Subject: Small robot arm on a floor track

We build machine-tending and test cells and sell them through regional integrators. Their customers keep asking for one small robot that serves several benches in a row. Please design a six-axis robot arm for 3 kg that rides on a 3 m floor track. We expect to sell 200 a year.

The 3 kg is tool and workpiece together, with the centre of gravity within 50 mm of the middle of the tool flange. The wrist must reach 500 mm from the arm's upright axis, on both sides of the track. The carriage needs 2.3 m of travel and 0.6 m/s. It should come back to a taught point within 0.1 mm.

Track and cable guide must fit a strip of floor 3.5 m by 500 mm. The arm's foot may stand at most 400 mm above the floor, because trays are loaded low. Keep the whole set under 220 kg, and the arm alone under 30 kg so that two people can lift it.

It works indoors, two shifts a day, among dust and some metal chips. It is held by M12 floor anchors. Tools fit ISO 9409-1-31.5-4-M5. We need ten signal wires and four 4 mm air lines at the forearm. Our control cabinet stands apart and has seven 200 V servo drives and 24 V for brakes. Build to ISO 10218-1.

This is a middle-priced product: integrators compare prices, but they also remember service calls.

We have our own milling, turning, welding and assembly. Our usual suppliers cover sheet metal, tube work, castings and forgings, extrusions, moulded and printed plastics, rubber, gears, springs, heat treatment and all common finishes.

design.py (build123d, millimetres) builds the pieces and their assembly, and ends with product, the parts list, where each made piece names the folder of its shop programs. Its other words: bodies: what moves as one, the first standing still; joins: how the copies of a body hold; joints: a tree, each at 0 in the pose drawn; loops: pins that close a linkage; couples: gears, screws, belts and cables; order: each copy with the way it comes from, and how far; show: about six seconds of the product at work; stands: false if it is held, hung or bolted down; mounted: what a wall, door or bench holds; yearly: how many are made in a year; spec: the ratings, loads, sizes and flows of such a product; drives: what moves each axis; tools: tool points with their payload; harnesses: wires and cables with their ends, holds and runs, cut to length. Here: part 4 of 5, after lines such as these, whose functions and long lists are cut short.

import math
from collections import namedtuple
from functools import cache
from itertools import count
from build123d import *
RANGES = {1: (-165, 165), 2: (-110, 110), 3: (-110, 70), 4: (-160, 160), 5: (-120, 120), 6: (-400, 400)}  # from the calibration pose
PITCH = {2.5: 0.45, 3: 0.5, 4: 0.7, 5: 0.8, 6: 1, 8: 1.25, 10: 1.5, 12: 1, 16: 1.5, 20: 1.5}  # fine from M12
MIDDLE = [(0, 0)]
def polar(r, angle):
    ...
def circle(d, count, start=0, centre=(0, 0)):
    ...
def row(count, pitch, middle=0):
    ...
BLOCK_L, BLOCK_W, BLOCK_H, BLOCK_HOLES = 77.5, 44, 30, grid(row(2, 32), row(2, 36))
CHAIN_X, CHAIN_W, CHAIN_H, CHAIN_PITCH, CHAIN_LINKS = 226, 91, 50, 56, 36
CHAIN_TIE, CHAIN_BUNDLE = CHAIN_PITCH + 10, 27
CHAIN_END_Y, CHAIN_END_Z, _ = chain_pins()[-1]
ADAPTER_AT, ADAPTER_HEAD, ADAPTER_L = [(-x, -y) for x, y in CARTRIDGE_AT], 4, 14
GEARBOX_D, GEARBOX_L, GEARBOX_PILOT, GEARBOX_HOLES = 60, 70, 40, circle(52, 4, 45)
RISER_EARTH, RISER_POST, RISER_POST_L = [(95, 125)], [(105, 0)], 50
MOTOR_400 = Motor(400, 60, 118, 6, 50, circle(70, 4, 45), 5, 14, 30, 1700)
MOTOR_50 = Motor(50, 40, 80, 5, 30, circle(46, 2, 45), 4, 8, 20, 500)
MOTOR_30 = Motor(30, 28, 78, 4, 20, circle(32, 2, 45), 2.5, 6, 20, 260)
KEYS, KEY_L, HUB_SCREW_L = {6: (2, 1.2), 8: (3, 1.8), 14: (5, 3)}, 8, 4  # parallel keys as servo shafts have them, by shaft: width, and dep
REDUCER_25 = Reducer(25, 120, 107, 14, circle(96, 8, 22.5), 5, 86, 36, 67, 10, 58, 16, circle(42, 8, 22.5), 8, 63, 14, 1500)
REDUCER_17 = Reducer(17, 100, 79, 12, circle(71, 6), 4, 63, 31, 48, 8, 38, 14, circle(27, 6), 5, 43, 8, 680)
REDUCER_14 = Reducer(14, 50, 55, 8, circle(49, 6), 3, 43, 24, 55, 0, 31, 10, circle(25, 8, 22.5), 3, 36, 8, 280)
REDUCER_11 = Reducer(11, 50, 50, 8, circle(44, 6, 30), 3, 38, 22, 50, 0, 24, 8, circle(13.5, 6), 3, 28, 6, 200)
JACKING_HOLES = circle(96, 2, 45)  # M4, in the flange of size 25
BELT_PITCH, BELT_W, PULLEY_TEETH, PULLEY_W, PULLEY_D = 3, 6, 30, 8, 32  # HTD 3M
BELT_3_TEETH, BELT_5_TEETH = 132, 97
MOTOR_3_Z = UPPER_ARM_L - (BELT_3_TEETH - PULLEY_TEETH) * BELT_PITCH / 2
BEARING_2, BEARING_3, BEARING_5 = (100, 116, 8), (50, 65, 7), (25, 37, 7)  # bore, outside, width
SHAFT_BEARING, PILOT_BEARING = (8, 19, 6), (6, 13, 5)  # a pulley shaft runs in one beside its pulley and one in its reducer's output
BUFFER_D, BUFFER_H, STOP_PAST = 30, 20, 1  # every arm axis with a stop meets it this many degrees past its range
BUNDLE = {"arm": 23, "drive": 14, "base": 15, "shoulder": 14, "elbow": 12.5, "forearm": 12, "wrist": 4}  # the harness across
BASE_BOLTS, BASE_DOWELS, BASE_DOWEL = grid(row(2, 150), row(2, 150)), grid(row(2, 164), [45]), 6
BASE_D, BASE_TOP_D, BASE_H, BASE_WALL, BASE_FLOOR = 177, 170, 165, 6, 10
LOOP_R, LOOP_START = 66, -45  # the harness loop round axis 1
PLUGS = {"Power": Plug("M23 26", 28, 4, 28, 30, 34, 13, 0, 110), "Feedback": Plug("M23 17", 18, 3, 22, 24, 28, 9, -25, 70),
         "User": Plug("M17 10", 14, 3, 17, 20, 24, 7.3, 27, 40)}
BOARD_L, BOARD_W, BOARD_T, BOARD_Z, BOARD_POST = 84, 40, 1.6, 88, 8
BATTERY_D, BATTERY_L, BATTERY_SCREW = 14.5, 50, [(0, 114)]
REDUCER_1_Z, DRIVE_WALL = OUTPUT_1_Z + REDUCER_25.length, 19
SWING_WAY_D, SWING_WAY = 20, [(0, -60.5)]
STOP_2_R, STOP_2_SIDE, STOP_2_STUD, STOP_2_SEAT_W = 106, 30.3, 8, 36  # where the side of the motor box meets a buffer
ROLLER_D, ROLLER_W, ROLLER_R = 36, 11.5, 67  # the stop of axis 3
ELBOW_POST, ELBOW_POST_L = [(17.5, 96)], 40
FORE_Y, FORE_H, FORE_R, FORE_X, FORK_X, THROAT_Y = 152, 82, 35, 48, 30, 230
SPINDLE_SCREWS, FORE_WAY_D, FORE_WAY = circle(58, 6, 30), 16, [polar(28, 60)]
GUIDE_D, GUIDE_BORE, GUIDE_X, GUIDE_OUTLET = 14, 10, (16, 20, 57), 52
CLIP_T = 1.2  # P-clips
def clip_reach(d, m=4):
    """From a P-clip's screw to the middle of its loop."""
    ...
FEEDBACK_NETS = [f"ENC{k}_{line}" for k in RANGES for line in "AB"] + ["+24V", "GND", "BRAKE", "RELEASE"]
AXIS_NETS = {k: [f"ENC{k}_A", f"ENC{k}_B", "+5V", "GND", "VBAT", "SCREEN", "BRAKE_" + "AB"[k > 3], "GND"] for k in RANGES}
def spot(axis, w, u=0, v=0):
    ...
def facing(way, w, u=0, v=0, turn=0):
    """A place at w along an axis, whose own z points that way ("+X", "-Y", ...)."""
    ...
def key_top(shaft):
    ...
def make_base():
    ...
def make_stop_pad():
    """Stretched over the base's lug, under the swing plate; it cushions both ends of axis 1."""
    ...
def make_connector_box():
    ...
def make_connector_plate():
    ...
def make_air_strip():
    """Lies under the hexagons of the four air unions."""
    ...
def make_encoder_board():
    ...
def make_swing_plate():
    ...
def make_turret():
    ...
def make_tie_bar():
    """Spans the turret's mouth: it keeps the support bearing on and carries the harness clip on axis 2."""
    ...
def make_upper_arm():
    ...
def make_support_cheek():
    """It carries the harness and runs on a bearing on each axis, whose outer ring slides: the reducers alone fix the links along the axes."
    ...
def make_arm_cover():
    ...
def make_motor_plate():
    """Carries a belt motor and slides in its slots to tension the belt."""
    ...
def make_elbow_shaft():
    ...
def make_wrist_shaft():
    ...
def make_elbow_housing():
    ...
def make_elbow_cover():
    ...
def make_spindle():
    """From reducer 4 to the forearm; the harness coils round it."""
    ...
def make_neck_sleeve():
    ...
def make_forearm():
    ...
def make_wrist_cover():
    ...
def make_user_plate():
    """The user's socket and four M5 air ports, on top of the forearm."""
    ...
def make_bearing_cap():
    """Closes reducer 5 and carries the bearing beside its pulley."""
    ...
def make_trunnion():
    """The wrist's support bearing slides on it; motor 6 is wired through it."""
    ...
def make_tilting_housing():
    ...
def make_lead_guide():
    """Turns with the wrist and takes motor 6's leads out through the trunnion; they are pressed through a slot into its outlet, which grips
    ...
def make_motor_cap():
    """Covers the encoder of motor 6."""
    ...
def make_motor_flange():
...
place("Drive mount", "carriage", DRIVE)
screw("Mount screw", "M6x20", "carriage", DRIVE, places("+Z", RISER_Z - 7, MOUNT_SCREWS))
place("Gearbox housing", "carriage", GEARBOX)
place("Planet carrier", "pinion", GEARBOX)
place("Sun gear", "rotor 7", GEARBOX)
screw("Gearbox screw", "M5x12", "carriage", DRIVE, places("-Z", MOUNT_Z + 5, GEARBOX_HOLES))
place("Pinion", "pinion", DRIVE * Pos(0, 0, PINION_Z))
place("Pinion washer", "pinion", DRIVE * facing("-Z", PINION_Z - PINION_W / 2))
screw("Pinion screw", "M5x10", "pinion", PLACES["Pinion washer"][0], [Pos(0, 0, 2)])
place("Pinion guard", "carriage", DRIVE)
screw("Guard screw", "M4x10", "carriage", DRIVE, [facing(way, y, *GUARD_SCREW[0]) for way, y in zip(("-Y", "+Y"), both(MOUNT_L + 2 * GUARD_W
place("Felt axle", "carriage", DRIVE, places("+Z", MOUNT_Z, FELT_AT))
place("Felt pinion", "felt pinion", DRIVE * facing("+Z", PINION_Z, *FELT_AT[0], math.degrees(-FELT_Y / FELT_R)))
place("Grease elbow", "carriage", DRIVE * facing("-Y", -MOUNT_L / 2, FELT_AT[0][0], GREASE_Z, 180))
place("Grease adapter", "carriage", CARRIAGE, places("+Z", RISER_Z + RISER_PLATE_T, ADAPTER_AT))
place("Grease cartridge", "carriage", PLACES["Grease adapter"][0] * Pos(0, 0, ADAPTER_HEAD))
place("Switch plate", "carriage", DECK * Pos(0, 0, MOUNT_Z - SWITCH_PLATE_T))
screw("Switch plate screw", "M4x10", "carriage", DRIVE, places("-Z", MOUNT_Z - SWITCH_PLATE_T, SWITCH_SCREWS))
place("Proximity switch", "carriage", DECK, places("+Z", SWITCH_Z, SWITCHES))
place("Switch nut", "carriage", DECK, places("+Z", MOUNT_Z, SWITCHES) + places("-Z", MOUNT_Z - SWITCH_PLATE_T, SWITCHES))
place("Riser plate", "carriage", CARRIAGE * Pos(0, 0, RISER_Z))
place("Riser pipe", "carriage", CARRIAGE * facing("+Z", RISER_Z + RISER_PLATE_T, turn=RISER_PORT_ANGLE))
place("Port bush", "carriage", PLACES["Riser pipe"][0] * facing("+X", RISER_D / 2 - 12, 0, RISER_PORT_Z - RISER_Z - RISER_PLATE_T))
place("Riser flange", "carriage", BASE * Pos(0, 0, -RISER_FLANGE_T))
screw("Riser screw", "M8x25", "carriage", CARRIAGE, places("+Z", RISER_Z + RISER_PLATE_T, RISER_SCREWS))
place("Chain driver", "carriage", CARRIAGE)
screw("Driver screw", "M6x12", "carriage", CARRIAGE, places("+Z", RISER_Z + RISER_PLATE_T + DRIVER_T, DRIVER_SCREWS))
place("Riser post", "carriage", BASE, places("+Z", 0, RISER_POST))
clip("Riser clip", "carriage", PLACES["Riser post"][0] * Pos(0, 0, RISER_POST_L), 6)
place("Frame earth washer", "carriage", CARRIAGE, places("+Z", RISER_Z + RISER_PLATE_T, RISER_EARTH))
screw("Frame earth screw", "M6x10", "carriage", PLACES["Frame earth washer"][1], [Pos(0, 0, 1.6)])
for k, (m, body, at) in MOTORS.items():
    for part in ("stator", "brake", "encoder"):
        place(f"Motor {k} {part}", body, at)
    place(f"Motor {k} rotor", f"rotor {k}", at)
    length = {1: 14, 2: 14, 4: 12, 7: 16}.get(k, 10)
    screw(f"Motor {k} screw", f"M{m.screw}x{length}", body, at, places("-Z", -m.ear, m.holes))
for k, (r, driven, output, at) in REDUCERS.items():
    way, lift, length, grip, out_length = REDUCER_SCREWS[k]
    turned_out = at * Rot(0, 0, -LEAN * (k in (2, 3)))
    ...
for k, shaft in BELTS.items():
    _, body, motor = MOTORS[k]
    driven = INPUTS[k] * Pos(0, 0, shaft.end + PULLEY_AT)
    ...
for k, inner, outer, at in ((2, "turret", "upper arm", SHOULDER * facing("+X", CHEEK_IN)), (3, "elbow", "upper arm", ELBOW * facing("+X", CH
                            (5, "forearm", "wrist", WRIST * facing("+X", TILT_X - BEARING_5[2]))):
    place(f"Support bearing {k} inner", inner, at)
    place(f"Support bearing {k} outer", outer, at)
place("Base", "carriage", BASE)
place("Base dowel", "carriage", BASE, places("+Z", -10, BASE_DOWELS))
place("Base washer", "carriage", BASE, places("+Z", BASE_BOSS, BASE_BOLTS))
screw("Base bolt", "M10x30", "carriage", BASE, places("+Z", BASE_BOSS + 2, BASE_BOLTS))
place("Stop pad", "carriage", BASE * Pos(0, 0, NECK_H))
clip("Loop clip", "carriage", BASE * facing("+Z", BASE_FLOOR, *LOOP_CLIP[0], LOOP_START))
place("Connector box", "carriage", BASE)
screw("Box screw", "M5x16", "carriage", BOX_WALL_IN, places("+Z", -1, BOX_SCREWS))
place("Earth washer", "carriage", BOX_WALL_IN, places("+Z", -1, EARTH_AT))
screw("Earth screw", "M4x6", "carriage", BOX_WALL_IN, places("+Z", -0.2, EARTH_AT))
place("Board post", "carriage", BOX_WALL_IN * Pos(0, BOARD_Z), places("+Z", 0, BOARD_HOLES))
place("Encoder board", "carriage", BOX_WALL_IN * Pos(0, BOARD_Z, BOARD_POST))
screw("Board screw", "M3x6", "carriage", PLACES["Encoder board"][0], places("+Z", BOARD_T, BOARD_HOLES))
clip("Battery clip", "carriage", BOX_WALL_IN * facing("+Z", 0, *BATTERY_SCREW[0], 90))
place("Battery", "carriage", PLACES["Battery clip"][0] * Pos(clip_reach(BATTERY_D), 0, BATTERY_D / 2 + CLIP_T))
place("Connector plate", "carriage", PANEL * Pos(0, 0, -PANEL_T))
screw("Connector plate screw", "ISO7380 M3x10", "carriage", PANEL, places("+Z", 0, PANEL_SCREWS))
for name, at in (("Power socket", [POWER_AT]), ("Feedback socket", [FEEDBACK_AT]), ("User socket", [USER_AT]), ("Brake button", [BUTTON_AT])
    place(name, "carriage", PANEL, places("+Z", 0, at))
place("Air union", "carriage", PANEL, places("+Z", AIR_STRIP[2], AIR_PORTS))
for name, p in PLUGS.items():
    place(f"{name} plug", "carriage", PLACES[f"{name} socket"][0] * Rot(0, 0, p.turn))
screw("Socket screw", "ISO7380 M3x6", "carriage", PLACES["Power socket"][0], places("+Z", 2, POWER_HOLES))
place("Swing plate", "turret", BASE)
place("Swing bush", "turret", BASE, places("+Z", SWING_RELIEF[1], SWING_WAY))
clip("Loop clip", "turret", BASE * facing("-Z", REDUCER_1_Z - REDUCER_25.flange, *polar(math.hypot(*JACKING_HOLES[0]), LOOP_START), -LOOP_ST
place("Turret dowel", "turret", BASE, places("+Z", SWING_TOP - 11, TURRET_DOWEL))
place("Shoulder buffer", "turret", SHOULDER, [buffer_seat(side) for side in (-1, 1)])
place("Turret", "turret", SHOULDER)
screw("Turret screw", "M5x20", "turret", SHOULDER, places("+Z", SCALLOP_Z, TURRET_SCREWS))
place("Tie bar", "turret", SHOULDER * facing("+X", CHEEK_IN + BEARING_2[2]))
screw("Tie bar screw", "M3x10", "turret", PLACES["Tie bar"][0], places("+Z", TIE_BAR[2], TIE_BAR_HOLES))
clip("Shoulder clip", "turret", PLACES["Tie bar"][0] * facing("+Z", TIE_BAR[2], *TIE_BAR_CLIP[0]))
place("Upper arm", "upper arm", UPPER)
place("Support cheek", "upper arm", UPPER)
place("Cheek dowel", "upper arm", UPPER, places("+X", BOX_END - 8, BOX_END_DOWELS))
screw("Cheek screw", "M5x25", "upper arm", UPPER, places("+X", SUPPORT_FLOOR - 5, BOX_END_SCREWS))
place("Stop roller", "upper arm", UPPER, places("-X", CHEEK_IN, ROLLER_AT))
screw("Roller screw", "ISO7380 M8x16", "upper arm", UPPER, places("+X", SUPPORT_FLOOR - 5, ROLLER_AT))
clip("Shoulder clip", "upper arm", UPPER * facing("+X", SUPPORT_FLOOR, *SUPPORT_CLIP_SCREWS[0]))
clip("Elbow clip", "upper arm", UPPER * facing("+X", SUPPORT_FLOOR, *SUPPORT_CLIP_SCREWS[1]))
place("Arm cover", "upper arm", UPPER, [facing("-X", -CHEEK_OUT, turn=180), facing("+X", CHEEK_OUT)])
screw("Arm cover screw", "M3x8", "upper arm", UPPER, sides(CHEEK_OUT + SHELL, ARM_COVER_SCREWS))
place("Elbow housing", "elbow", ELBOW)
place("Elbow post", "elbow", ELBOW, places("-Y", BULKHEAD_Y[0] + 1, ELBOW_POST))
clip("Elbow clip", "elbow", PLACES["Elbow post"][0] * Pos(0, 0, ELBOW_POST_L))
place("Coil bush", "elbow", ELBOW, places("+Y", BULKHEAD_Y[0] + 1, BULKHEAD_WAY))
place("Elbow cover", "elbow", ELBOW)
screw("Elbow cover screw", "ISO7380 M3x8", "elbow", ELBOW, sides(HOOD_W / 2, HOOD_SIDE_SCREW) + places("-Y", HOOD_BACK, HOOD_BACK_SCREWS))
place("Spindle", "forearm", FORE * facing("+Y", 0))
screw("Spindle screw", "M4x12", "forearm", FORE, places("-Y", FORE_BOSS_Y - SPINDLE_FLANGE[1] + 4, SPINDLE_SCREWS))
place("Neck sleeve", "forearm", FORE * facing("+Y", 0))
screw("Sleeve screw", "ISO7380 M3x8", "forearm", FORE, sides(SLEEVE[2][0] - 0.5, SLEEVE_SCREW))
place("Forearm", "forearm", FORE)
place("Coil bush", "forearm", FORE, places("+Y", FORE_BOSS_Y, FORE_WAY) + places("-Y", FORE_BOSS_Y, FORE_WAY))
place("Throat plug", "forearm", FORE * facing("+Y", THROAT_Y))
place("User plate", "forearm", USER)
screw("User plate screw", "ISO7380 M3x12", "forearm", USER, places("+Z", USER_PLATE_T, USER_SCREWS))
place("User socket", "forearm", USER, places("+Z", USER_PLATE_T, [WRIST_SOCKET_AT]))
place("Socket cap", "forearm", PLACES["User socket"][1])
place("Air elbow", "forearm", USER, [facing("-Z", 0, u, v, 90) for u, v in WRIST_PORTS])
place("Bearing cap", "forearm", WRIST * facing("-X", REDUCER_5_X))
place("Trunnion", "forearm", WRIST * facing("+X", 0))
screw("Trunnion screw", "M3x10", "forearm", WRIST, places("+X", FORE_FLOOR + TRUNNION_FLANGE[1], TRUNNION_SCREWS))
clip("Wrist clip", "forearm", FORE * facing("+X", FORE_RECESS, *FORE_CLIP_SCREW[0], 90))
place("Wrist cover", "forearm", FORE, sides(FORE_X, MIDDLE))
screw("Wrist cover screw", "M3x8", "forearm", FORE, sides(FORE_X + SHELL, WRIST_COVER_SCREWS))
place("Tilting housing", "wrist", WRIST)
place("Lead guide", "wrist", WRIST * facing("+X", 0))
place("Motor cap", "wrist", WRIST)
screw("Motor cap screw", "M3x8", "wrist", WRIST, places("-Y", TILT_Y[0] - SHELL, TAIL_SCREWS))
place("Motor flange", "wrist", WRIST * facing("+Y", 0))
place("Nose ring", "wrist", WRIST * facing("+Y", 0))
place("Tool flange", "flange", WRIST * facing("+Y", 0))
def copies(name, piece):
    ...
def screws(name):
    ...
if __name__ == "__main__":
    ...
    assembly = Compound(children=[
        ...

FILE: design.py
        *screws("Motor 6 screw"),  # Motor 6 screw
        PLACES["Motor 7 stator"][0] * make_stator(MOTOR_400),  # Motor 7 stator-1
        PLACES["Motor 7 brake"][0] * make_brake(MOTOR_400),  # Motor 7 brake-1
        PLACES["Motor 7 encoder"][0] * make_encoder(MOTOR_400),  # Motor 7 encoder-1
        PLACES["Motor 7 rotor"][0] * make_rotor(MOTOR_400),  # Motor 7 rotor-1
        *screws("Motor 7 screw"),  # Motor 7 screw
        PLACES["Reducer 1 housing"][0] * make_reducer_housing(REDUCER_25),  # Reducer 1 housing-1
        PLACES["Reducer 1 flexspline"][0] * make_flexspline(REDUCER_25),  # Reducer 1 flexspline-1
        PLACES["Reducer 1 wave generator"][0] * make_wave_generator(REDUCER_25),  # Reducer 1 wave generator-1
        *screws("Reducer 1 screw"),  # Reducer 1 screw
        *screws("Output 1 screw"),  # Output 1 screw
        *screws("Hub screw"),  # Hub screw
        PLACES["Reducer 2 housing"][0] * make_reducer_housing(REDUCER_25),  # Reducer 2 housing-1
        PLACES["Reducer 2 flexspline"][0] * make_flexspline(REDUCER_25),  # Reducer 2 flexspline-1
        PLACES["Reducer 2 wave generator"][0] * make_wave_generator(REDUCER_25),  # Reducer 2 wave generator-1
        *screws("Reducer 2 screw"),  # Reducer 2 screw
        *screws("Output 2 screw"),  # Output 2 screw
        PLACES["Reducer 3 housing"][0] * make_reducer_housing(REDUCER_17),  # Reducer 3 housing-1
        PLACES["Reducer 3 flexspline"][0] * make_flexspline(REDUCER_17),  # Reducer 3 flexspline-1
        PLACES["Reducer 3 wave generator"][0] * make_wave_generator(REDUCER_17),  # Reducer 3 wave generator-1
        *screws("Reducer 3 screw"),  # Reducer 3 screw
        *screws("Output 3 screw"),  # Output 3 screw
        PLACES["Reducer 4 housing"][0] * make_reducer_housing(REDUCER_14),  # Reducer 4 housing-1
        PLACES["Reducer 4 flexspline"][0] * make_flexspline(REDUCER_14),  # Reducer 4 flexspline-1
        PLACES["Reducer 4 wave generator"][0] * make_wave_generator(REDUCER_14),  # Reducer 4 wave generator-1
        *screws("Reducer 4 screw"),  # Reducer 4 screw
        *screws("Output 4 screw"),  # Output 4 screw
        PLACES["Reducer 5 housing"][0] * make_reducer_housing(REDUCER_14),  # Reducer 5 housing-1
        PLACES["Reducer 5 flexspline"][0] * make_flexspline(REDUCER_14),  # Reducer 5 flexspline-1
        PLACES["Reducer 5 wave generator"][0] * make_wave_generator(REDUCER_14),  # Reducer 5 wave generator-1
        *screws("Reducer 5 screw"),  # Reducer 5 screw
        *screws("Output 5 screw"),  # Output 5 screw
        PLACES["Reducer 6 housing"][0] * make_reducer_housing(REDUCER_11),  # Reducer 6 housing-1
        PLACES["Reducer 6 flexspline"][0] * make_flexspline(REDUCER_11),  # Reducer 6 flexspline-1
        PLACES["Reducer 6 wave generator"][0] * make_wave_generator(REDUCER_11),  # Reducer 6 wave generator-1
        *screws("Reducer 6 screw"),  # Reducer 6 screw
        *screws("Output 6 screw"),  # Output 6 screw
        *copies("Motor plate", make_motor_plate()),  # Motor plate
        *screws("Motor plate screw"),  # Motor plate screw
        PLACES["Belt 3"][0] * make_belt(BELT_3_TEETH),  # Belt 3-1
        PLACES["Pulley shaft 3"][0] * make_elbow_shaft(),  # Pulley shaft 3-1
        *copies("Shaft key", make_shaft_key()),  # Shaft key
        *copies("Motor pulley", make_pulley(True)),  # Motor pulley
        *copies("Plain pulley", make_pulley(False)),  # Plain pulley
        *screws("Pulley screw"),  # Pulley screw
        *copies("Shaft bearing inner", make_inner_ring(SHAFT_BEARING)),  # Shaft bearing inner
        *copies("Shaft bearing outer", make_outer_ring(SHAFT_BEARING)),  # Shaft bearing outer
        PLACES["Belt 5"][0] * make_belt(BELT_5_TEETH),  # Belt 5-1
        PLACES["Pulley shaft 5"][0] * make_wrist_shaft(),  # Pulley shaft 5-1
        *copies("Pilot bearing inner", make_inner_ring(PILOT_BEARING)),  # Pilot bearing inner
        *copies("Pilot bearing outer", make_outer_ring(PILOT_BEARING)),  # Pilot bearing outer
        PLACES["Support bearing 2 inner"][0] * make_inner_ring(BEARING_2),  # Support bearing 2 inner-1
        PLACES["Support bearing 2 outer"][0] * make_outer_ring(BEARING_2),  # Support bearing 2 outer-1
        PLACES["Support bearing 3 inner"][0] * make_inner_ring(BEARING_3),  # Support bearing 3 inner-1
        PLACES["Support bearing 3 outer"][0] * make_outer_ring(BEARING_3),  # Support bearing 3 outer-1
        PLACES["Support bearing 5 inner"][0] * make_inner_ring(BEARING_5),  # Support bearing 5 inner-1
        PLACES["Support bearing 5 outer"][0] * make_outer_ring(BEARING_5),  # Support bearing 5 outer-1
        PLACES["Base"][0] * make_base(),  # Base-1
        *copies("Base dowel", make_dowel(BASE_DOWEL, 20)),  # Base dowel
        *copies("Base washer", make_ring(10.5, 20, 2)),  # Base washer
        *screws("Base bolt"),  # Base bolt
        *copies("Earth washer", make_ring(4.3, 8, 0.8)),  # Earth washer
        *screws("Earth screw"),  # Earth screw
        PLACES["Stop pad"][0] * make_stop_pad(),  # Stop pad-1
        *copies("Loop clip", make_clip(BUNDLE["base"])),  # Loop clip
        *screws("Loop clip screw"),  # Loop clip screw
        PLACES["Connector box"][0] * make_connector_box(),  # Connector box-1
        *screws("Box screw"),  # Box screw
        *copies("Board post", make_post(3, 5.5, BOARD_POST)),  # Board post
        PLACES["Encoder board"][0] * make_encoder_board(),  # Encoder board-1
        *screws("Board screw"),  # Board screw
        PLACES["Battery clip"][0] * make_clip(BATTERY_D),  # Battery clip-1
        *screws("Battery clip screw"),  # Battery clip screw
        PLACES["Battery"][0] * make_battery(),  # Battery-1
        PLACES["Connector plate"][0] * make_connector_plate(),  # Connector plate-1
        *screws("Connector plate screw"),  # Connector plate screw
        PLACES["Power socket"][0] * make_power_socket(),  # Power socket-1
        PLACES["Feedback socket"][0] * make_socket(20, FEEDBACK_PINS),  # Feedback socket-1
        *copies("User socket", make_socket(16, USER_PINS)),  # User socket
        PLACES["Brake button"][0] * make_brake_button(),  # Brake button-1
        PLACES["Air strip"][0] * make_air_strip(),  # Air strip-1
        *copies("Air union", make_air_union()),  # Air union
        PLACES["Power plug"][0] * make_plug(PLUGS["Power"]),  # Power plug-1
        PLACES["Feedback plug"][0] * make_plug(PLUGS["Feedback"]),  # Feedback plug-1
        PLACES["User plug"][0] * make_plug(PLUGS["User"]),  # User plug-1
        *screws("Socket screw"),  # Socket screw
        PLACES["Swing plate"][0] * make_swing_plate(),  # Swing plate-1
        PLACES["Swing bush"][0] * make_bush(BUNDLE["base"], SWING_WAY_D, 12),  # Swing bush-1
        PLACES["Turret dowel"][0] * make_dowel(5, 16),  # Turret dowel-1
        *copies("Shoulder buffer", make_buffer(BUFFER_D, BUFFER_H, 8, STOP_2_STUD)),  # Shoulder buffer
        PLACES["Turret"][0] * make_turret(),  # Turret-1
        *screws("Turret screw"),  # Turret screw
        PLACES["Tie bar"][0] * make_tie_bar(),  # Tie bar-1
        *screws("Tie bar screw"),  # Tie bar screw
        *copies("Shoulder clip", make_clip(BUNDLE["shoulder"])),  # Shoulder clip
        *screws("Shoulder clip screw"),  # Shoulder clip screw
        PLACES["Upper arm"][0] * make_upper_arm(),  # Upper arm-1
        PLACES["Support cheek"][0] * make_support_cheek(),  # Support cheek-1
        *copies("Cheek dowel", make_dowel(4, 16)),  # Cheek dowel
        *screws("Cheek screw"),  # Cheek screw
        PLACES["Stop roller"][0] * make_stop_roller(),  # Stop roller-1
        *screws("Roller screw"),  # Roller screw
        *copies("Elbow clip", make_clip(BUNDLE["elbow"])),  # Elbow clip
        *screws("Elbow clip screw"),  # Elbow clip screw
        *copies("Arm cover", make_arm_cover()),  # Arm cover
        *screws("Arm cover screw"),  # Arm cover screw
        PLACES["Elbow housing"][0] * make_elbow_housing(),  # Elbow housing-1
        PLACES["Elbow post"][0] * make_post(4, 7, ELBOW_POST_L),  # Elbow post-1
        *copies("Coil bush", make_bush(BUNDLE["forearm"], FORE_WAY_D, 8)),  # Coil bush
        PLACES["Elbow cover"][0] * make_elbow_cover(),  # Elbow cover-1
        *screws("Elbow cover screw"),  # Elbow cover screw
        PLACES["Spindle"][0] * make_spindle(),  # Spindle-1
        *screws("Spindle screw"),  # Spindle screw
        PLACES["Neck sleeve"][0] * make_neck_sleeve(),  # Neck sleeve-1
        *screws("Sleeve screw"),  # Sleeve screw
        PLACES["Forearm"][0] * make_forearm(),  # Forearm-1
        PLACES["Throat plug"][0] * make_throat_plug(),  # Throat plug-1
        PLACES["User plate"][0] * make_user_plate(),  # User plate-1
        *screws("User plate screw"),  # User plate screw
        PLACES["Socket cap"][0] * make_socket_cap(PLUGS["User"]),  # Socket cap-1
        *copies("Air elbow", make_elbow_fitting()),  # Air elbow
        PLACES["Bearing cap"][0] * make_bearing_cap(),  # Bearing cap-1
        PLACES["Trunnion"][0] * make_trunnion(),  # Trunnion-1
        *screws("Trunnion screw"),  # Trunnion screw
        PLACES["Wrist clip"][0] * make_clip(BUNDLE["wrist"]),  # Wrist clip-1
        *screws("Wrist clip screw"),  # Wrist clip screw
        *copies("Wrist cover", make_wrist_cover()),  # Wrist cover
        *screws("Wrist cover screw"),  # Wrist cover screw
        PLACES["Tilting housing"][0] * make_tilting_housing(),  # Tilting housing-1
        PLACES["Lead guide"][0] * make_lead_guide(),  # Lead guide-1
        PLACES["Motor cap"][0] * make_motor_cap(),  # Motor cap-1
        *screws("Motor cap screw"),  # Motor cap screw
        PLACES["Motor flange"][0] * make_motor_flange(),  # Motor flange-1

        PLACES["Nose ring"][0] * make_nose_ring(),  # Nose ring-1
        PLACES["Tool flange"][0] * make_tool_flange(),  # Tool flange-1
    ])


# ================================================================ pieces
TRACK_ORANGE, ARM_ORANGE, COVER_ORANGE, PALE, BLACK = "#f47610 paint", "#ffa526 paint", "#ffa526 plastic", "#dedede paint", "#38383a paint"
S235, CAST, ALU = "mild steel S235", "aluminium A356", "aluminium 6061-T6"


def made(material, finish, *names):
    return {name: {"folder": name.lower().replace(" ", "_"), "material": material, "finish": finish} for name in names}


def threads(d, a, b, at=MIDDLE, male=False, axis="Z", pitch=None):
    return [{"male": male, "d": d, "pitch": pitch or PITCH[d], "from": spot(axis, a, u, v), "to": spot(axis, b, u, v)} for u, v in at]


def bought(name, material, finish, grams, tapped_holes=()):
    return {"bought": name, "material": material, "finish": finish, "grams": round(grams, 1), **({"threads": tapped_holes} if tapped_holes else {})}


def post(m, length):
    return bought(f"hexagon standoff M{m} x {length}, male and female", "steel", "zinc steel", 0.08 * m * length,
                  threads(m, 0, -6, male=True) + threads(m, length, length - 2 * m))


GUIDE = "profile rail and carriage 20, standard, 2980 long, 17.8 kN"
RACK_SET = "helical rack and pinion set, module 2, 20 teeth, hardened and ground"
FELT_SET = "felt lubricating pinion with its axle, module 2, 14 teeth, helical"
PLANETARY = "planetary gearbox 60, 10 to 1, 15 N m, at most 3 arc minutes of play, clamp hub for a 14 mm shaft"
ENERGY_CHAIN = "closed energy chain, pitch 56, 75 x 38 inside, R100"
FITTING = bought("elbow fitting M5 for 4 mm hose", "brass", "nickel", 4, threads(5, 0, -3.5, male=True))
pieces = {
    **made(S235, PALE, "Beam", "Cross member", "Foot", "Beam cap", "Joining pad", "Splice plate", "Rail seat", "Rack seat"),
    **made(S235, TRACK_ORANGE, "End plate", "Cover lug", "Bracket plate", "Bracket arm", "Riser plate", "Riser pipe", "Riser flange", "Chain driver"),
    **made("steel DC01", TRACK_ORANGE, "Rail cover", "Chain tray"),
    **made(S235, "zinc steel", "Switch cam", "Switch plate", "Tie bar", "Motor plate"),
    **made("structural steel S355", "zinc steel", "Cover horn"),
    **made(ALU, BLACK, "Saddle", "Side bracket", "Carriage plate", "Drive mount"),
    **made(CAST, ARM_ORANGE, "Base", "Connector box", "Swing plate", "Turret", "Upper arm", "Support cheek", "Elbow housing", "Forearm", "Tilting housing"),
    **made("PC-ABS", COVER_ORANGE, "Arm cover", "Wrist cover", "Elbow cover"),
    **made("PA12", ARM_ORANGE, "Neck sleeve", "Motor cap"),
    **made("PA12", "grey plastic", "Pinion guard", "Lead guide"),
    **made("rubber NBR", "black rubber", "Stop pad"),  # 90 Shore A
    **made("aluminium 5052-H32", ARM_ORANGE, "Connector plate"),
    **made(ALU, "aluminium", "User plate", "Spindle", "Bearing cap", "Trunnion", "Nose ring", "Air strip"),
    **made(ALU, ARM_ORANGE, "Motor flange"),
    **made("steel C45", "blackened steel", "Pulley shaft 3", "Pulley shaft 5", "Tool flange"),
    **made("FR4", "green plastic", "Encoder board"),
    **{name: {"bought": size} for name, size in SCREWS.items()},
    **{name: {"bought": SCREWS[name], "finish": "blackened steel"} for name in ("Side screw", "End screw")},
    "Splice screw": {"bought": SCREWS["Splice screw"], "finish": "zinc steel"},
    "Splice dowel": bought("pull dowel ISO 8735, 8 m6 x 24", "alloy steel", "ground steel", 8.5),
    "Carriage dowel": bought("pull dowel ISO 8735, 6 m6 x 24", "alloy steel", "ground steel", 5),
    "Base dowel": {"bought": "ISO2338 6x20"}, "Turret dowel": {"bought": "ISO2338 5x16"}, "Cheek dowel": {"bought": "ISO2338 4x16"},
    "Chain nut": {"bought": "ISO7040 M5"}, "Switch nut": {"bought": "ISO4035 M8x1"},
    "Base washer": {"bought": "ISO7089 M10"},
    "Earth washer": bought("serrated lock washer DIN 6798 A, M4", "spring steel", "zinc steel", 0.2),
    "Frame earth washer": bought("serrated lock washer DIN 6798 A, M6", "spring steel", "zinc steel", 0.8),
    "Pinion washer": bought("large washer 5.5 x 18 x 2", "steel", "zinc steel", 3.6),
    "Riser post": post(6, RISER_POST_L), "Board post": post(3, BOARD_POST), "Elbow post": post(4, ELBOW_POST_L),
    "Rail": bought(GUIDE, "bearing steel", "ground steel", 6590),
    "Ball block": bought(GUIDE, "bearing steel", "ground steel", 300, threads(5, BLOCK_H, BLOCK_H - 6, BLOCK_HOLES)),
    "Rack": bought(RACK_SET, "steel C45", "bright steel", 4100),
    "Pinion": bought(RACK_SET, "case-hardening steel 16MnCr5", "bright steel", 175),
    "Felt pinion": bought(FELT_SET, "felt", "grey felt", 4),
    "Felt axle": bought(FELT_SET, "steel", "zinc steel", 22, threads(6, 0, 9, male=True)),
    "Grease cartridge": bought("gas-driven grease cartridge 125 ml, 12 months", "PA6", "white plastic", 190,
                               threads(10, 0, -10, male=True)),
    "Grease adapter": bought("cartridge adapter M16 for 4 mm hose", "brass", "nickel", 28,
                             threads(16, 0, -ADAPTER_L, male=True) + threads(10, ADAPTER_HEAD, ADAPTER_HEAD - 11)),
    "Grease nipple": bought("grease nipple DIN 71412 A, M6, long", "steel", "zinc steel", 5, threads(6, 0, -6, male=True)),
    "Grease elbow": FITTING, "Air elbow": FITTING,
    "Gearbox housing": bought(PLANETARY, "alloy steel", "grey steel", 600, threads(5, 0, -9, GEARBOX_HOLES) + threads(5, -GEARBOX_L, 12 - GEARBOX_L, MOTOR_400.holes)),
    "Planet carrier": bought(PLANETARY, "alloy steel", "bright steel", 280, threads(5, SHAFT_END, SHAFT_END - 12.5)),
    "Sun gear": bought(PLANETARY, "alloy steel", "bright steel", 110),
    "Chain link": bought(ENERGY_CHAIN, "PA6-GF30", "#33373b plastic", 85),
    "Fixed chain end": bought(ENERGY_CHAIN, "PA6-GF30", "#33373b plastic", 90),
    "Moving chain end": bought(ENERGY_CHAIN, "PA6-GF30", "#33373b plastic", 90),
    "Buffer": bought("rubber buffer 30 x 20, stud M8", "rubber", "black rubber", 35, threads(8, 0, -18, male=True)),
    "Shoulder buffer": bought("polyurethane buffer 30 x 20, 80 Shore A, 30 J, stud M8 x 8", "TPU", "#f0a830 rubber", 30, threads(8, 0, -STOP_2_STUD, male=True)),
    "Stop roller": bought("polyurethane stop roller 36 x 11, 90 Shore A, on a steel core tapped M8", "TPU", "#f0a830 rubber", 25, threads(8, 0, ROLLER_W)),
    "Proximity switch": bought("inductive proximity switch M8, 24 V PNP, 2 mm, with cable", "brass", "nickel", 20, threads(8, 0, SWITCH_L - 8, male=True, pitch=1)),
    **{name: bought(f"timing pulley HTD 3M, 30 teeth, 6 mm belt, {kind}, bore 8 with keyway", "aluminium 6061", "aluminium", 12,
                    threads(3, key_top(MOTOR_50.shaft), 12.5, axis="X")) for name, kind in (("Motor pulley", "two flanges"), ("Plain pulley", "no flanges"))},
    "Shaft key": bought("parallel key DIN 6885 A, 3 x 3 x 8", "steel C45", "bright steel", 0.5),
    **{f"Belt {k}": {**bought(f"timing belt HTD 3M, 6 wide, endless, {teeth * BELT_PITCH} long", "rubber", "black rubber", teeth / 25), "flexible": True}
       for k, teeth in ((3, BELT_3_TEETH), (5, BELT_5_TEETH))},
    **{name: bought(f"P-clip {d:g} mm for an M4 screw", "PA6", "black plastic", d / 10) for name, d in (
        ("Loop clip", BUNDLE["base"]), ("Shoulder clip", BUNDLE["shoulder"]),
        ("Elbow clip", BUNDLE["elbow"]), ("Wrist clip", BUNDLE["wrist"]), ("Battery clip", BATTERY_D))},
    "Riser clip": bought("cushioned P-clip 23 mm for an M6 screw", "steel", "zinc steel", 14),
    "Port bush": bought("split cable grommet 14 x 56 x 14", "rubber NBR", "black rubber", 37),
    "Swing bush": bought("split cable grommet 15 x 20 x 12", "rubber NBR", "black rubber", 2),
    "Coil bush": bought("split cable grommet 12 x 16 x 8", "rubber NBR", "black rubber", 1),
    "Throat plug": bought("hole plug 34", "rubber NBR", "black rubber", 3),
    "Battery": bought("lithium cell ER14505 3.6 V 2.4 Ah, not rechargeable, with lead", "steel", "purple plastic", 18),
    "Power socket": bought("circular flange socket, 26 touch-proof poles, 500 V 5 A", "aluminium", "nickel", 40, threads(28, 10, 4, male=True, pitch=1)),
    "Feedback socket": bought("circular panel socket M20, 17 poles, 60 V 3 A", "brass", "nickel", 25,
                              threads(20, 0, -SOCKET_BACK, male=True) + threads(18, 7, 3, male=True, pitch=1)),
    "User socket": bought("circular panel socket M16, 10 poles, 50 V 1.5 A", "brass", "nickel", 15,
                          threads(16, 0, -SOCKET_BACK, male=True) + threads(14, 7, 3, male=True, pitch=1)),
    **{f"{name} plug": bought(f"angled circular plug with EMC shell, {p.kind.split()[1]} poles, for {p.cable:g} mm cable", "brass", "nickel", p.grams,
                              threads(p.thread, p.foot, p.foot + 6, pitch=1)) for name, p in PLUGS.items()},
    "Socket cap": bought("sealing cap M14 x 1 for a circular socket", "brass", "nickel", 5, threads(14, 3, 7.5, pitch=1)),
    "Brake button": bought("momentary push button M12 with guard collar, 36 V 3 A", "stainless steel", "stainless steel", 10, threads(12, 0, -SOCKET_BACK, male=True)),
    "Air union": bought("bulkhead union M8 for 4 mm hose, 10 bar", "brass", "nickel", 7, threads(8, 0, -SOCKET_BACK, male=True)),
}
for k, (m, *_) in MOTORS.items():
    servo = f"AC servo motor {m.side} frame, {m.watts} W 200 V, {m.watts / 314:.2f} N m, with {'key, ' * (m is not MOTOR_400)}shaft seal, 24 V holding brake and absolute encoder"
    for part, material, finish, share in (("stator", "steel", "black paint", 0.55), ("rotor", "steel", "bright steel", 0.18),
                                          ("brake", "steel", "grey steel", 0.23), ("encoder", "PBT-GF30", "red plastic", 0.04)):
        pieces[f"Motor {k} {part}"] = bought(servo, material, finish, share * m.grams)
for k, (r, *_) in REDUCERS.items():
    unit = f"strain wave reducer unit {r.size}, {r.ratio} to 1, greased and sealed, with crossed roller output bearing"
    pieces[f"Reducer {k} housing"] = bought(unit, "alloy steel", "grey steel", 0.62 * r.grams, threads(4, r.flange, 0, JACKING_HOLES) * (r is REDUCER_25))
    pieces[f"Reducer {k} flexspline"] = bought(unit, "alloy steel", "bright steel", 0.25 * r.grams, threads(r.out_screw, r.length, cup_floor(r) + 1, r.out_holes))
    pieces[f"Reducer {k} wave generator"] = bought(unit, "alloy steel", "bright steel", 0.13 * r.grams,
                                                   threads(3, key_top(r.shaft), key_top(r.shaft) + HUB_SCREW_L, [(0, hub_screw_z(r))], axis="X"))
for name, kind, size, grams in (("Support bearing 2", "thin section", BEARING_2, 135), ("Support bearing 3", "6810", BEARING_3, 52), ("Support bearing 5", "6805", BEARING_5, 22),
                                ("Shaft bearing", "698", SHAFT_BEARING, 7), ("Pilot bearing", "686", PILOT_BEARING, 2.7)):
    for ring in ("inner", "outer"):
        pieces[f"{name} {ring}"] = bought(f"sealed ball bearing {kind}, {size[0]} x {size[1]} x {size[2]}", "bearing steel", "bright steel", grams / 2)


# ================================================================ joins and order of assembly
def named(name, *numbers):
    """The copies of a piece: all, or those numbered."""
    return [f"{name}-{n}" for n in numbers or range(1, len(PLACES[name]) + 1)]


def where(copy):
    name, _, number = copy.rpartition("-")
    return PLACES[name][int(number) - 1]


def point(frame, *local):
    return [round(v, 3) for v in (frame * Pos(*local or (0, 0, 0))).position]


def heading(frame, *local):
    return [round(v, 5) for v in (frame * Pos(*local or (0, 0, 1))).position - frame.position]


UP, DOWN, NEAR, FAR, FRONT, BACK = [0, 0, 1], [0, 0, -1], [-1, 0, 0], [1, 0, 0], [0, 1, 0], [0, -1, 0]


def put(what, way, travel=150):
    """One step: a piece's copies, a list of copies or a group."""
    what = ([what] if what[0] == "@" else named(what)) if isinstance(what, str) else what
    return {"put": what, "from": way, "travel": travel}


def drive(name, *numbers, travel=60):
    """Screws and the like, each along its own axis: one step for each direction."""
    steps = {}
    for copy in named(name, *numbers):
        steps.setdefault(tuple(heading(where(copy))), []).append(copy)
    return [put(batch, list(way), travel) for way, batch in steps.items()]


def sidle(copy, lift, way, travel=150):
    """Brought in from one side, then driven along its own axis."""
    return {"put": [copy], "path": [[lift * v for v in heading(where(copy))], [travel * v for v in way]]}


def group(name, first, *steps):
    return {"group": name, "steps": [{"put": [first] if isinstance(first, str) else first}, *steps]}


def motor(k):
    return [f"Motor {k} {part}-1" for part in ("stator", "rotor", "brake", "encoder")]


def fit_motor(k, travel=160):
    return [put(motor(k), heading(MOTORS[k][2], 0, 0, -1), travel), *drive(f"Motor {k} screw", travel=travel)]


def fit_generator(k):
    return [*drive(f"Reducer {k} wave generator", travel=90), sidle(f"Hub screw-{k}", 20, heading(INPUTS[k]))]


def reducer(k):
    return [f"Reducer {k} housing-1", f"Reducer {k} flexspline-1"]


def fit_reducer(k):
    return put(f"@reducer {k}" if k in BELTS else reducer(k), heading(REDUCERS[k][3], 0, 0, -1 if k == 5 else 1), 130)


def fit_key(number):
    return put(named("Shaft key", number), heading(PLACES["Shaft key"][number - 1], 1, 0, 0), 60)


def bearing(name, number=1):
    return [f"{name} inner-{number}", f"{name} outer-{number}"]


# Screws and set screws are set with medium thread locker, except on the PC-ABS covers, which it would crack: their screws have a dry nylon patch
# and are turned just snug. Pressed bearing rings get retaining compound, sliding ones grease,
# and the faces between motor, link and reducer flange sealant; these films are not drawn
# A cross member is welded along its sides and underside; its top stays free of beads, for a switch cam and its threads
joins, sections = [], []
for s in (1, 2):
    beams, three, pads = (2 * s - 1, 2 * s), range(3 * s - 2, 3 * s + 1), range(4 * s - 3, 4 * s + 1)
    near_pads, far_pads = named("Joining pad", *pads[:2]), named("Joining pad", *pads[2:], *[9] * (s == 1))
    inner_caps = named("Beam cap", 5, 6) * (s == 1)
    for beam, welded in zip(beams, ([f"Rack seat-{s}", *near_pads, *inner_caps[:1]], [f"Rail seat-{s}", *far_pads, *inner_caps[1:]])):  # MAG fillets, stitched along the seats
        joins += [[copy, f"Beam-{beam}", "weld"] for copy in (*named("Foot", *three), *named("Cross member", *three), f"Beam cap-{beam}", *welded)]
    joins += [[copy, f"End plate-{s}", "weld"] for copy in named("Cover lug", *beams)]
    sections += [
        group(f"section {s}", f"Beam-{beams[0]}", put(named("Cross member", *three), FAR), put(named("Beam", beams[1]), FAR), put(named("Foot", *three), DOWN),
              put(named("Beam cap", *beams), FRONT if s == 2 else BACK), *[put([copy], FRONT) for copy in inner_caps],
              put(near_pads, NEAR), put(far_pads, FAR), put([f"Rail seat-{s}", f"Rack seat-{s}"], UP)),
        group(f"end {s}", f"End plate-{s}", put(named("Cover lug", *beams), UP), *drive("Buffer", *beams))]
joins += [[f"Bracket arm-{n}", f"Bracket plate-{n}", "weld"] for n in (1, 2, 3)]
joins += [["Riser pipe-1", "Riser plate-1", "weld"], ["Riser flange-1", "Riser pipe-1", "weld"],
          ["Sun gear-1", "Motor 7 rotor-1", "clamp"], ["Battery-1", "Battery clip-1", "clamp"],
          ["Swing bush-1", "Swing plate-1", "press"], ["Coil bush-1", "Elbow housing-1", "press"], ["Coil bush-2", "Forearm-1", "press"],
          ["Coil bush-3", "Spindle-1", "press"], ["Throat plug-1", "Forearm-1", "press"], ["Port bush-1", "Riser pipe-1", "press"]]
# The splice is first screwed up with the rail seats in line; then each dowel's hole is reamed through plate and pad together.
joins += [[copy, "Carriage plate-1", "press"] for copy in named("Carriage dowel")]
joins += [[copy, f"Splice plate-{1 + n // 4}", "press"] for n, copy in enumerate(named("Splice dowel"))]
joins += [[copy, "Riser flange-1", "press"] for copy in named("Base dowel")] + [[copy, "Upper arm-1", "press"] for copy in named("Cheek dowel")]
joins += [[copy, f"{host}-1", "press"] for copy, host in (
    ("Turret dowel-1", "Swing plate"), ("Stop pad-1", "Base"), ("Support bearing 2 inner-1", "Turret"), ("Support bearing 3 inner-1", "Elbow housing"),
    ("Support bearing 5 outer-1", "Tilting housing"), ("Shaft bearing inner-1", "Pulley shaft 3"), ("Shaft bearing outer-1", "Upper arm"),
    ("Shaft bearing inner-2", "Pulley shaft 5"), ("Shaft bearing outer-2", "Bearing cap"),
    ("Pilot bearing outer-1", "Reducer 3 flexspline"), ("Pilot bearing outer-2", "Reducer 5 flexspline"))]
joins += [["Lead guide-1", "Tilting housing-1", "glue"]]

belt_drives = [group(f"belt drive {k}", f"Motor plate-{n}", *fit_motor(k), *drive("Motor pulley", n), *drive("Pulley screw", 2 * n - 1))
               for n, k in enumerate(BELTS, 1)]
# The arm is built from the base outward along its harness, whose far ends get their housings last.
arm_order = [
    *belt_drives,
    *[group(f"reducer {k}", reducer(k), put(bearing("Pilot bearing", n), NEAR)) for n, k in enumerate(BELTS, 1)],
    group("foot", "Base-1", put("Stop pad", UP), *drive("Loop clip", 1, travel=170), *drive("Loop clip screw", 1, travel=170)),
    # The swing plate lies beside the base, within the loop's reach, while its clip and its split bush are closed round the harness.
    group("axis 1", "Swing plate-1", *fit_motor(1), *fit_generator(1), fit_reducer(1), *drive("Reducer 1 screw"),
          *drive("Turret dowel"), *drive("Loop clip", 2), *drive("Loop clip screw", 2), put("Swing bush", UP)),
    group("axis 2", "Turret-1", *drive("Shoulder buffer"), put(bearing("Support bearing 2"), FAR)),
    group("axis 3", "Upper arm-1", put(bearing("Shaft bearing", 1), FAR), put("Pulley shaft 3", FAR), fit_key(1), fit_key(2),
          *fit_generator(3), fit_reducer(3), *drive("Reducer 3 screw"), put(["Plain pulley-1"], NEAR), *drive("Pulley screw", 2), *drive("Cheek dowel")),
    group("support cheek", "Support cheek-1", *drive("Stop roller"), *drive("Roller screw")),
    group("axis 4", "Elbow housing-1", {"put": motor(4), "path": [[0, -25, 0], [0, 0, 100]]}, *drive("Motor 4 screw", travel=130),
          *fit_generator(4), fit_reducer(4), *drive("Reducer 4 screw", travel=90), put(bearing("Support bearing 3"), FAR), *drive("Elbow post", travel=130)),
    # Motor 2 is plugged in before it goes through the turret's mouth.
    # A belt is hooked over the motor's flanged pulley and slid onto the plain one; then the plate is pulled tight and screwed down.
    group("stand", "@foot", put("@axis 1", UP), *drive("Output 1 screw", travel=130),
          put("@axis 2", UP), *drive("Turret screw", travel=180), *fit_motor(2), *fit_generator(2), *drive("Tie bar"), *drive("Tie bar screw"),
          fit_reducer(2), *drive("Reducer 2 screw"), put("@axis 3", NEAR), *drive("Output 2 screw"),
          put("@belt drive 3", NEAR), put("Belt 3", NEAR), *drive("Motor plate screw", 1, 2, 3, 4),
          put("@axis 4", FAR), *drive("Output 3 screw", travel=120), put("@support cheek", FAR), *drive("Cheek screw"),
          *drive("Shoulder clip"), *drive("Shoulder clip screw"), put(["Coil bush-1"], BACK), *drive("Elbow clip", travel=100), *drive("Elbow clip screw", travel=100)),
    # The sleeve hangs on the harness while that is wound on the bare spindle, in front of the elbow; the coil closes up as the spindle goes in.
    group("forearm", "Forearm-1", put(["Coil bush-2"], BACK), put("Spindle", BACK), *drive("Spindle screw", travel=100), put(["Coil bush-3"], BACK),
          put("Neck sleeve", BACK), *drive("Sleeve screw")),
    group("wrist input", "Bearing cap-1", put(bearing("Shaft bearing", 2), FAR), put("Pulley shaft 5", FAR), fit_key(3), fit_key(4),
          *fit_generator(5), put(["Plain pulley-2"], NEAR), *drive("Pulley screw", 4)),
    group("tilting housing", "Tilting housing-1", put("Motor cap", BACK), *drive("Motor cap screw")),
    group("battery", "Battery-1", put("Battery clip", FAR)),
    group("axis 6", "Motor flange-1", *fit_motor(6), *fit_generator(6)),
    group("user plate", "User plate-1", *[step for n in (1, 3, 2, 4) for step in drive("Air elbow", n)], *drive("User socket", 2), *drive("Socket cap")),
    group("connector plate", "Connector plate-1", *drive("Power socket"), *drive("Socket screw"), *drive("Feedback socket"), *drive("User socket", 1),
          *drive("Brake button"), *drive("Air strip"), *drive("Air union")),
    group("arm", "@stand", put("@forearm", FRONT), *drive("Output 4 screw", travel=300), *drive("Throat plug", travel=120),
          put("@tilting housing", FRONT), fit_reducer(5), put("@wrist input", NEAR), *drive("Reducer 5 screw"),
          put("@belt drive 5", NEAR), put("Belt 5", NEAR), *drive("Motor plate screw", 5, 6, 7, 8), *drive("Output 5 screw", travel=90),
          put("@axis 6", FRONT), fit_reducer(6), put("Nose ring", FRONT), *drive("Reducer 6 screw"), put("Tool flange", FRONT), *drive("Output 6 screw"),
          put("Lead guide", FAR), put(bearing("Support bearing 5"), FAR), put("Trunnion", FAR), *drive("Trunnion screw"),
          *drive("Wrist clip"), *drive("Wrist clip screw"), put("@user plate", UP), *drive("User plate screw"),
          put("Connector box", BACK), *drive("Box screw", travel=110), *drive("Earth washer", travel=100), *drive("Earth screw", travel=100),
          *drive("Board post", travel=100), *drive("Encoder board", travel=100), *drive("Board screw", travel=100),
          {"put": ["@battery"], "path": [[0, -30, 0], [0, 0, -30], [0, -80, 0]]}, *drive("Battery clip screw", travel=100),
          *drive("Arm cover"), *drive("Arm cover screw"), *drive("Wrist cover"), *drive("Wrist cover screw"), put("Elbow cover", UP), *drive("Elbow cover screw")),
]
order = [
    *sections,
    *[group(f"tray bracket {n}", f"Bracket plate-{n}", put([f"Bracket arm-{n}"], FAR)) for n in (1, 2, 3)],
    group("riser", "Riser plate-1", put("Riser pipe", UP), put("Riser flange", UP)),
    *[group(f"saddle {n}", copy, *drive("Grease plug", 2 * n - 1, 2 * n), *drive("Grease nipple", n)) for n, copy in enumerate(named("Saddle"), 1)],
    {"put": ["@section 1"]}, put("Cover horn", FRONT), *drive("Horn screw"),
    *drive("Splice plate"), put("@section 2", FRONT, 200), *drive("Splice screw"), *drive("Splice dowel"),
    sidle("Rail-1", 15, NEAR), sidle("Rail-2", 15, FAR), *drive("Rail screw"), put("Ball block", BACK, 1100),
    put(["Rack-1"], UP), put(["Rack-2"], UP), *drive("Rack screw"), put("Switch cam", UP), *drive("Cam screw"),
    *[put(f"@saddle {n}", UP) for n in (1, 2, 3, 4)], *drive("Block screw"), put("@end 1", BACK), put("@end 2", FRONT), *drive("End screw"),
    put("Rail cover", UP), *drive("Rail cover screw"), put(["Side bracket-1"], NEAR), put(["Side bracket-2"], FAR), *drive("Side screw"),
    group("track drive", "Drive mount-1", put(["Gearbox housing-1", "Planet carrier-1", "Sun gear-1"], UP), *drive("Gearbox screw"),
          put("Switch plate", DOWN), *drive("Switch plate screw"), put("Pinion", DOWN), *drive("Pinion washer"), *drive("Pinion screw"),
          put(["Felt axle-1", "Felt pinion-1"], DOWN), put("Pinion guard", FAR), *drive("Guard screw"), *drive("Grease elbow"),
          put("Proximity switch", UP), *drive("Switch nut"), put("Carriage plate", UP), *drive("Mount screw")),
    {"put": ["@track drive"], "path": [[6, 0, 0], [0, 0, 150]]}, *drive("Carriage dowel"), *drive("Carriage screw"), *fit_motor(7),
    put("@riser", UP), *drive("Riser screw", travel=170), *drive("Port bush"), put("Chain driver", FAR), *drive("Driver screw"),
    *drive("Riser post"), *drive("Grease adapter"), sidle("Grease cartridge-1", 12, FRONT),
    *drive("Frame earth washer"), *drive("Frame earth screw"),
    *[put(f"@tray bracket {n}", FAR) for n in (1, 2, 3)], *drive("Bracket screw"), *drive("Long bracket screw"),
    put("Chain tray", FAR), *drive("Tray screw"), put("Fixed chain end", UP), *drive("Chain screw", 1, 2), *drive("Chain nut", 1, 2, travel=30),
    *[{"put": [copy], "in_place": "opened"} for copy in named("Chain link") + named("Moving chain end")], *drive("Chain screw", 3, 4), *drive("Chain nut", 3, 4),
    *arm_order, *drive("Base dowel"), put("@arm", UP),
    *[sidle(copy, 40, NEAR if n < 2 else FAR) for name in ("Base washer", "Base bolt") for n, copy in enumerate(named(name))],
    put("@connector plate", BACK), *drive("Connector plate screw"),
    *[put(f"{name} plug", BACK) for name in PLUGS], *drive("Riser clip"), *drive("Riser clip screw"),
]


# ================================================================ wiring
# Rails, all from the controller in its own cabinet, whose stop button cuts the drives and drops the brakes; GND is earthed there (PELV):
#   motors 1 to 7: 200 V three-phase, each from its own servo drive; 1.6, 1.6, 0.9, 0.6, 0.6, 0.4 and 2.6 A, three times that at peak
#   +24V, fused at 2 A: encoder board and the three track switches
#   BRAKE, 24 V: the six arm brakes, 0.25 A each, in two groups fused at 1.25 A; BRAKE7: 0.3 A
#   RELEASE, 24 V: feeds the brake button, and only while the cabinet's key switch is held at brake release with the drives off
#   +5V, 0.4 A, from the board's regulator: encoders 1 to 6; VBAT, 3.6 V from the cell through fuse and diode: their turn counters
# Each encoder has a twisted RS-485 pair of its own to its drive. Screens are earthed in the plugs' shells and, through the board's posts, in the box.
# All that shares a bundle with the phases is insulated for 600 V.
# The chain brings power, feedback, ten user lines and four air hoses to the arm's rear plate, and the track drive's cables to the riser.
# PE goes from the cabinet to the frame's earth screw, and by two ways to the carriage: 4 mm2 to the riser, on which the base stands
# with bare faces, and the power cable's core to an earth screw in the box. The motors' earths have the screw beside it.
def way_points(frame, *spots):
    return [point(frame, *p) for p in spots]


def end(copy, by, frame, **words):
    return {"on": copy, "by": by, "at": point(frame), "out": heading(frame), "row": heading(frame, 1, 0, 0), **words}


def solder_cups(copy, pins):
    back = where(copy) * facing("-Z", -SOCKET_BACK)
    return end(copy, "solder", back, pins={str(n): point(back, u, v, 0) for n, (u, v) in enumerate(pins, 1)})


def motor_plug(k, after):
    m, _, at = MOTORS[k]
    return end(f"Motor {k} encoder-1", "Micro-Fit 2x6", at * motor_socket(m), keyed="each reaches one motor only", fitted_in_place=True, after=after)


def inline_plug(way, mates):
    return end("Forearm-1", "Micro-Fit 2x6", FORE * facing(way, 208, FORE_X + 2, 19, 90), fitted_in_place=True, mates=mates, after="Wrist clip screw-1")

def rear_plug(name):
    p, copy = PLUGS[name], f"{name} plug-1"
    return end(f"{name} socket-1", p.kind, where(copy) * facing("+X", p.reach, 0, p.high), drawn=copy, after=copy)


def on_board(ref, **words):
    return {"board": "Encoder board-1", "ref": ref, **words}


def earth_ring(name, number, m, out):
    """A ring terminal, on its serrated washer."""
    at, copy = where(f"{name} washer-{number}"), f"{name} screw-{number}"
    return {"on": copy, "by": f"ring M{m}", "at": point(at), "out": out, "row": heading(at), "after": copy}


def hose_elbow(copy):
    return end(copy, "fitting", where(copy) * facing("+X", ELBOW_OUTLET[0], 0, ELBOW_OUTLET[1]))


def in_clip(name, number, bundle, m=4):
    d, at = BUNDLE[bundle], where(f"{name}-{number}")
    return {"by": f"{name}-{number}", "at": point(at, clip_reach(d, m), 0, d / 2 + CLIP_T), "along": heading(at, 0, 1, 0), "after": f"{name} screw-{number}"}


def in_bush(copy, length, **words):
    return {"by": copy, "at": point(where(copy), 0, 0, length / 2), "along": heading(where(copy)), **words}


def breakout(frame, at, along):
    return {"at": point(frame, *at), "along": heading(frame, *along)}


def braided(*via):
    return {"via": list(via), "cover": "braid"}


# In a motor's plug pin 7 faces pin 1: PE, the screen and the brake's return stand between the phases and the low voltages.
PHASES = (("U", 1, "red"), ("V", 7, "white"), ("W", 2, "black"))
PE_PIN, AXIS_PINS = 8, (6, 12, 10, 5, 11, 3, 4, 9)
AXIS_COLOURS, AXIS_AMPS = ("blue", "white", "red", "black", "orange", "grey", "yellow", "blue"), (0.02, 0.02, 0.06, 0.06, 0.01, 0, 0.25, 0.25)
CORE_COLOURS = ("white", "brown", "green", "yellow", "grey", "pink", "blue", "red", "black", "violet") * 2
MOTOR_WIRES = {1: (22, 1.6), 2: (22, 1.6), 3: (24, 0.9), 4: (26, 0.6), 5: (26, 0.6), 6: (26, 0.4)}  # AWG, amps
POWER_PE, USER_NETS, FEEDBACK_AMPS = 25, [f"USER{n}" for n in range(1, 11)], [0.02] * 12 + [0.2, 1.7, 1.5, 1.5]
AXIS_CORES = {k: [[net, str(8 * ((k - 1) % 3) + n), str(pin), colour, amps]  # six in the encoder's cable, the last of them its drain wire; then the brake
                  for n, (net, pin, colour, amps) in enumerate(zip(nets, AXIS_PINS, AXIS_COLOURS, AXIS_AMPS), 1)] for k, nets in AXIS_NETS.items()}
BOARD_END = {k: "lower axes" if k <= 3 else "upper axes" for k in RANGES}
LOOP_LOW, LOOP_HIGH = BASE_FLOOR + 9, REDUCER_1_Z - REDUCER_25.flange - 9
LOOP_BEND = (LOOP_HIGH - LOOP_LOW) / 2
AXIS_1_LOOP = way_points(BASE, *((*polar(LOOP_R + 3, LOOP_START + a), z) for a, z in (
    (35, LOOP_LOW), (70, LOOP_LOW), *((105 + 0.8 * polar(LOOP_BEND, b)[0], LOOP_LOW + LOOP_BEND + polar(LOOP_BEND, b)[1]) for b in row(5, 45)), (70, LOOP_HIGH), (35, LOOP_HIGH))))
AXIS_4_COIL = way_points(FORE, *((polar(29, 140 + 45 * n)[0], 58 + 2.2 * n, polar(29, 140 + 45 * n)[1]) for n in range(30)))
AXIS_5_SPIRAL = way_points(WRIST, *((GUIDE_OUTLET, *polar(15 + n, -45 * (n + 1))) for n in range(12)))
HOSE_LOOP = way_points(FORE, (16, 166, 8), (4, 169, -12), (-14, 169, -4), (-12, 171, 18))  # slack to lift the user plate
SERVICE_LOOP = 175  # the rear plate comes 110 mm off and is laid beside the box
arm_harness = {
    "name": "Arm", "after": "Loop clip-1",
    "ends": {
        "power": solder_cups("Power socket-1", POWER_PINS), "user": solder_cups("User socket-1", USER_PINS), "tool": solder_cups("User socket-2", USER_PINS),
        "lower axes": on_board("J2", after="Board screw-4"), "upper axes": on_board("J3", after="Board screw-4"),
        "motor earths": earth_ring("Earth", 1, 4, FAR), "earth": earth_ring("Earth", 2, 4, NEAR),
        "m1": motor_plug(1, "Output 1 screw-1"), "m2": motor_plug(2, "Turret screw-1"), "m3": motor_plug(3, "Cheek screw-1"),
        "m4": motor_plug(4, "Elbow clip screw-2"), "m5": motor_plug(5, "Belt 5-1"), "m6": inline_plug("-Y", "Wrist.plug"),
        **{f"air{n}": end(copy, "fitting", where(copy) * facing("-Z", -SOCKET_BACK)) for n, copy in enumerate(named("Air union"), 1)},
        **{f"port{n}": hose_elbow(copy) for n, copy in enumerate(named("Air elbow"), 1)}},
    "holds": {
        "box": breakout(BASE, (0, -116, 32), (0, 1, 0)), "floor": in_clip("Loop clip", 1, "base"), "reducer": in_clip("Loop clip", 2, "base"),
        "swing": in_bush("Swing bush-1", 12, after="Swing bush-1"), "turret": breakout(SHOULDER, (0, -52, -84), (0, 0.4, 1)),
        "axis 2": in_clip("Shoulder clip", 1, "shoulder"), "cheek": in_clip("Shoulder clip", 2, "shoulder"),
        "upper": in_clip("Elbow clip", 1, "elbow"), "elbow": in_clip("Elbow clip", 2, "elbow"),
        "bulkhead": in_bush("Coil bush-1", 8, after="Coil bush-1"), "forearm": in_bush("Coil bush-2", 8, after="Coil bush-3")},
    "runs": [
        *([name, SERVICE_LOOP, "box"] for name in ("power", "user", "air1", "air2", "air3", "air4")),
        *([name, length, "box"] for name, length in (("lower axes", 120), ("upper axes", 128), ("earth", 60), ("motor earths", 60))),
        braided("box", 90, "floor", 420, *AXIS_1_LOOP, "reducer", 104, "swing", 27, "turret"),
        ["turret", 44, "m1"], ["turret", 190, "m2"],
        braided("turret", 150, *way_points(SHOULDER, (30, -30, -42), (52, 0, -36), (72, 0, -29)), "axis 2"),
        braided("axis 2", 205, *way_points(UPPER, (82, 0, 25), (84, -32, 62), (84, -20, 110)), "cheek"), ["cheek", 31, "upper"],
        # Across axes 3 and 4 wires and hoses lie loose in cable grease, so that each bends and twists by itself.
        ["upper", 225, *way_points(ELBOW, (84, 0, -30), (72, 0, -4), (40, -4, 0), (26, -18, 30)), "elbow", 74, "bulkhead", 765, *AXIS_4_COIL, "forearm"],
        ["cheek", 150, *way_points(UPPER, (74, 0, MOTOR_3_Z + 12), (55, 0, MOTOR_3_Z)), "m3"], ["elbow", 125, "m4"],
        *(["forearm", length, name] for name, length in (("tool", 75), ("m5", 100), ("m6", 70))),
        *(["forearm", 136, *HOSE_LOOP, f"port{n}"] for n in range(1, 5))],
    "wires": [
        *([f"{phase}{k}", f"power.{4 * k - 4 + n}", f"m{k}.{pin}", f"AWG{awg} PTFE 600 V {colour}", amps]
          for k, (awg, amps) in MOTOR_WIRES.items() for n, (phase, pin, colour) in enumerate(PHASES, 1)),
        *(["PE", "motor earths.1", f"m{k}.{PE_PIN}", f"AWG{awg} PTFE 600 V green-yellow"] for k, (awg, _) in MOTOR_WIRES.items()),
        *([net, f"{BOARD_END[k]}.{a}", f"m{k}.{b}", f"AWG28 PTFE 600 V {colour}", amps] for k, cores in AXIS_CORES.items() for net, a, b, colour, amps in cores[6:]),
        *([net, f"user.{n}", f"tool.{n}", "AWG28 PTFE 600 V grey", 0.5] for n, net in enumerate(USER_NETS, 1)),
        ["PE", f"power.{POWER_PE}", "earth.1", "AWG18 600 V green-yellow"]],
    "cables": [
        *({"kind": "3x2x0.08 twisted pairs screened robot cable 600 V", "d": 3, "from": BOARD_END[k], "to": f"m{k}", "cores": cores[:6]} for k, cores in AXIS_CORES.items()),
        *({"kind": "PU hose 4x2", "d": 4, "from": f"air{n}", "to": f"port{n}"} for n in range(1, 5))],
}
wrist_harness = {  # axis 5 winds and unwinds a flat spiral under the far cover; the encoder's pair is twisted and screened, drawn straight
    "name": "Wrist", "after": "@axis 6",
    "ends": {"plug": inline_plug("+Y", "Arm.m6"), "motor": end("Motor 6 stator-1", "lead", MOTORS[6][2] * motor_socket(MOTOR_30), pitch=0.4)},
    "holds": {"prong": in_clip("Wrist clip", 1, "wrist"),
              "guide": {"by": "Lead guide-1", "at": point(WRIST, GUIDE_OUTLET, (GUIDE_D + GUIDE_BORE) / 4, 0), "along": FRONT, "after": "Trunnion screw-1"}},
    "runs": [["plug", 38, "prong"], {"via": ["guide", 255, *AXIS_5_SPIRAL, "prong"], "cover": "braid"},
             ["guide", 44, *way_points(WRIST, (GUIDE_OUTLET - 8, -2, 0)), "motor"]],
    "wires": [*([f"{phase}6", f"plug.{pin}", f"motor.{pin}", f"AWG26 PTFE 600 V {colour}", 0.4] for phase, pin, colour in PHASES),
              ["PE", f"plug.{PE_PIN}", f"motor.{PE_PIN}", "AWG26 PTFE 600 V green-yellow"],
              *([net, f"plug.{pin}", f"motor.{pin}", f"AWG28 PTFE 600 V {colour}", amps] for net, _, pin, colour, amps in AXIS_CORES[6])],
}
CHAIN_CABLES = [  # kind, across, far end, cores (net, pin, colour, amps)
    ("19x0.75 screened chain cable 600 V", PLUGS["Power"].cable, "Power",
     [*((f"{phase}{k}", 4 * k - 4 + n, colour, amps) for k, (_, amps) in MOTOR_WIRES.items() for n, (phase, _, colour) in enumerate(PHASES, 1)),
      ("PE", POWER_PE, "green-yellow", 0)]),
    ("8x2x0.25 twisted pairs screened chain cable", PLUGS["Feedback"].cable, "Feedback", list(zip(FEEDBACK_NETS, count(1), CORE_COLOURS, FEEDBACK_AMPS))),
    ("10x0.25 screened chain cable", PLUGS["User"].cable, "User", list(zip(USER_NETS, count(1), CORE_COLOURS, [0.5] * 10))),
    ("6x0.75 screened chain cable 600 V", 8.1, "m7",
     [("U7", 1, "red", 2.6), ("V7", 5, "white", 2.6), ("W7", 2, "black", 2.6), ("PE", 6, "green-yellow", 0), ("BRAKE7", 4, "yellow", 0.3), ("GND", 8, "blue", 0.3)]),
    ("3x2x0.14 twisted pairs screened chain cable", 5, "encoder 7",
     list(zip(("ENC7_A", "ENC7_B", "+5V_7", "GND_7", "VBAT_7", "SCREEN"), (1, 4, 2, 5, 3, 6), AXIS_COLOURS, AXIS_AMPS))),
    *(("3x0.14 chain cable", 3, f"switch{k}", [("+24V", 1, "brown", 0.02), ("GND", 2, "blue", 0.02), (signal, 3, "black", 0.02)])
      for k, signal in enumerate(("NEAR_LIMIT", "HOME", "FAR_LIMIT"), 1))]
terminals, RISER_HOLD = count(2), in_clip("Riser clip", 1, "arm", 6)
SPLIT = Vector(CHAIN_X, CHAIN_END_Y + CHAIN_TIE + 24, CHAIN_END_Z)
RISE = Vector(RISER_HOLD["at"][0], SPLIT.Y, RISER_HOLD["at"][2]) - SPLIT
U_TURN = way_points(FLOOR, *(SPLIT + RISE * (1 - u) / 2 + (0, v * RISE.length / 2, 0) for u, v in circle(2, 8)[1:4]))
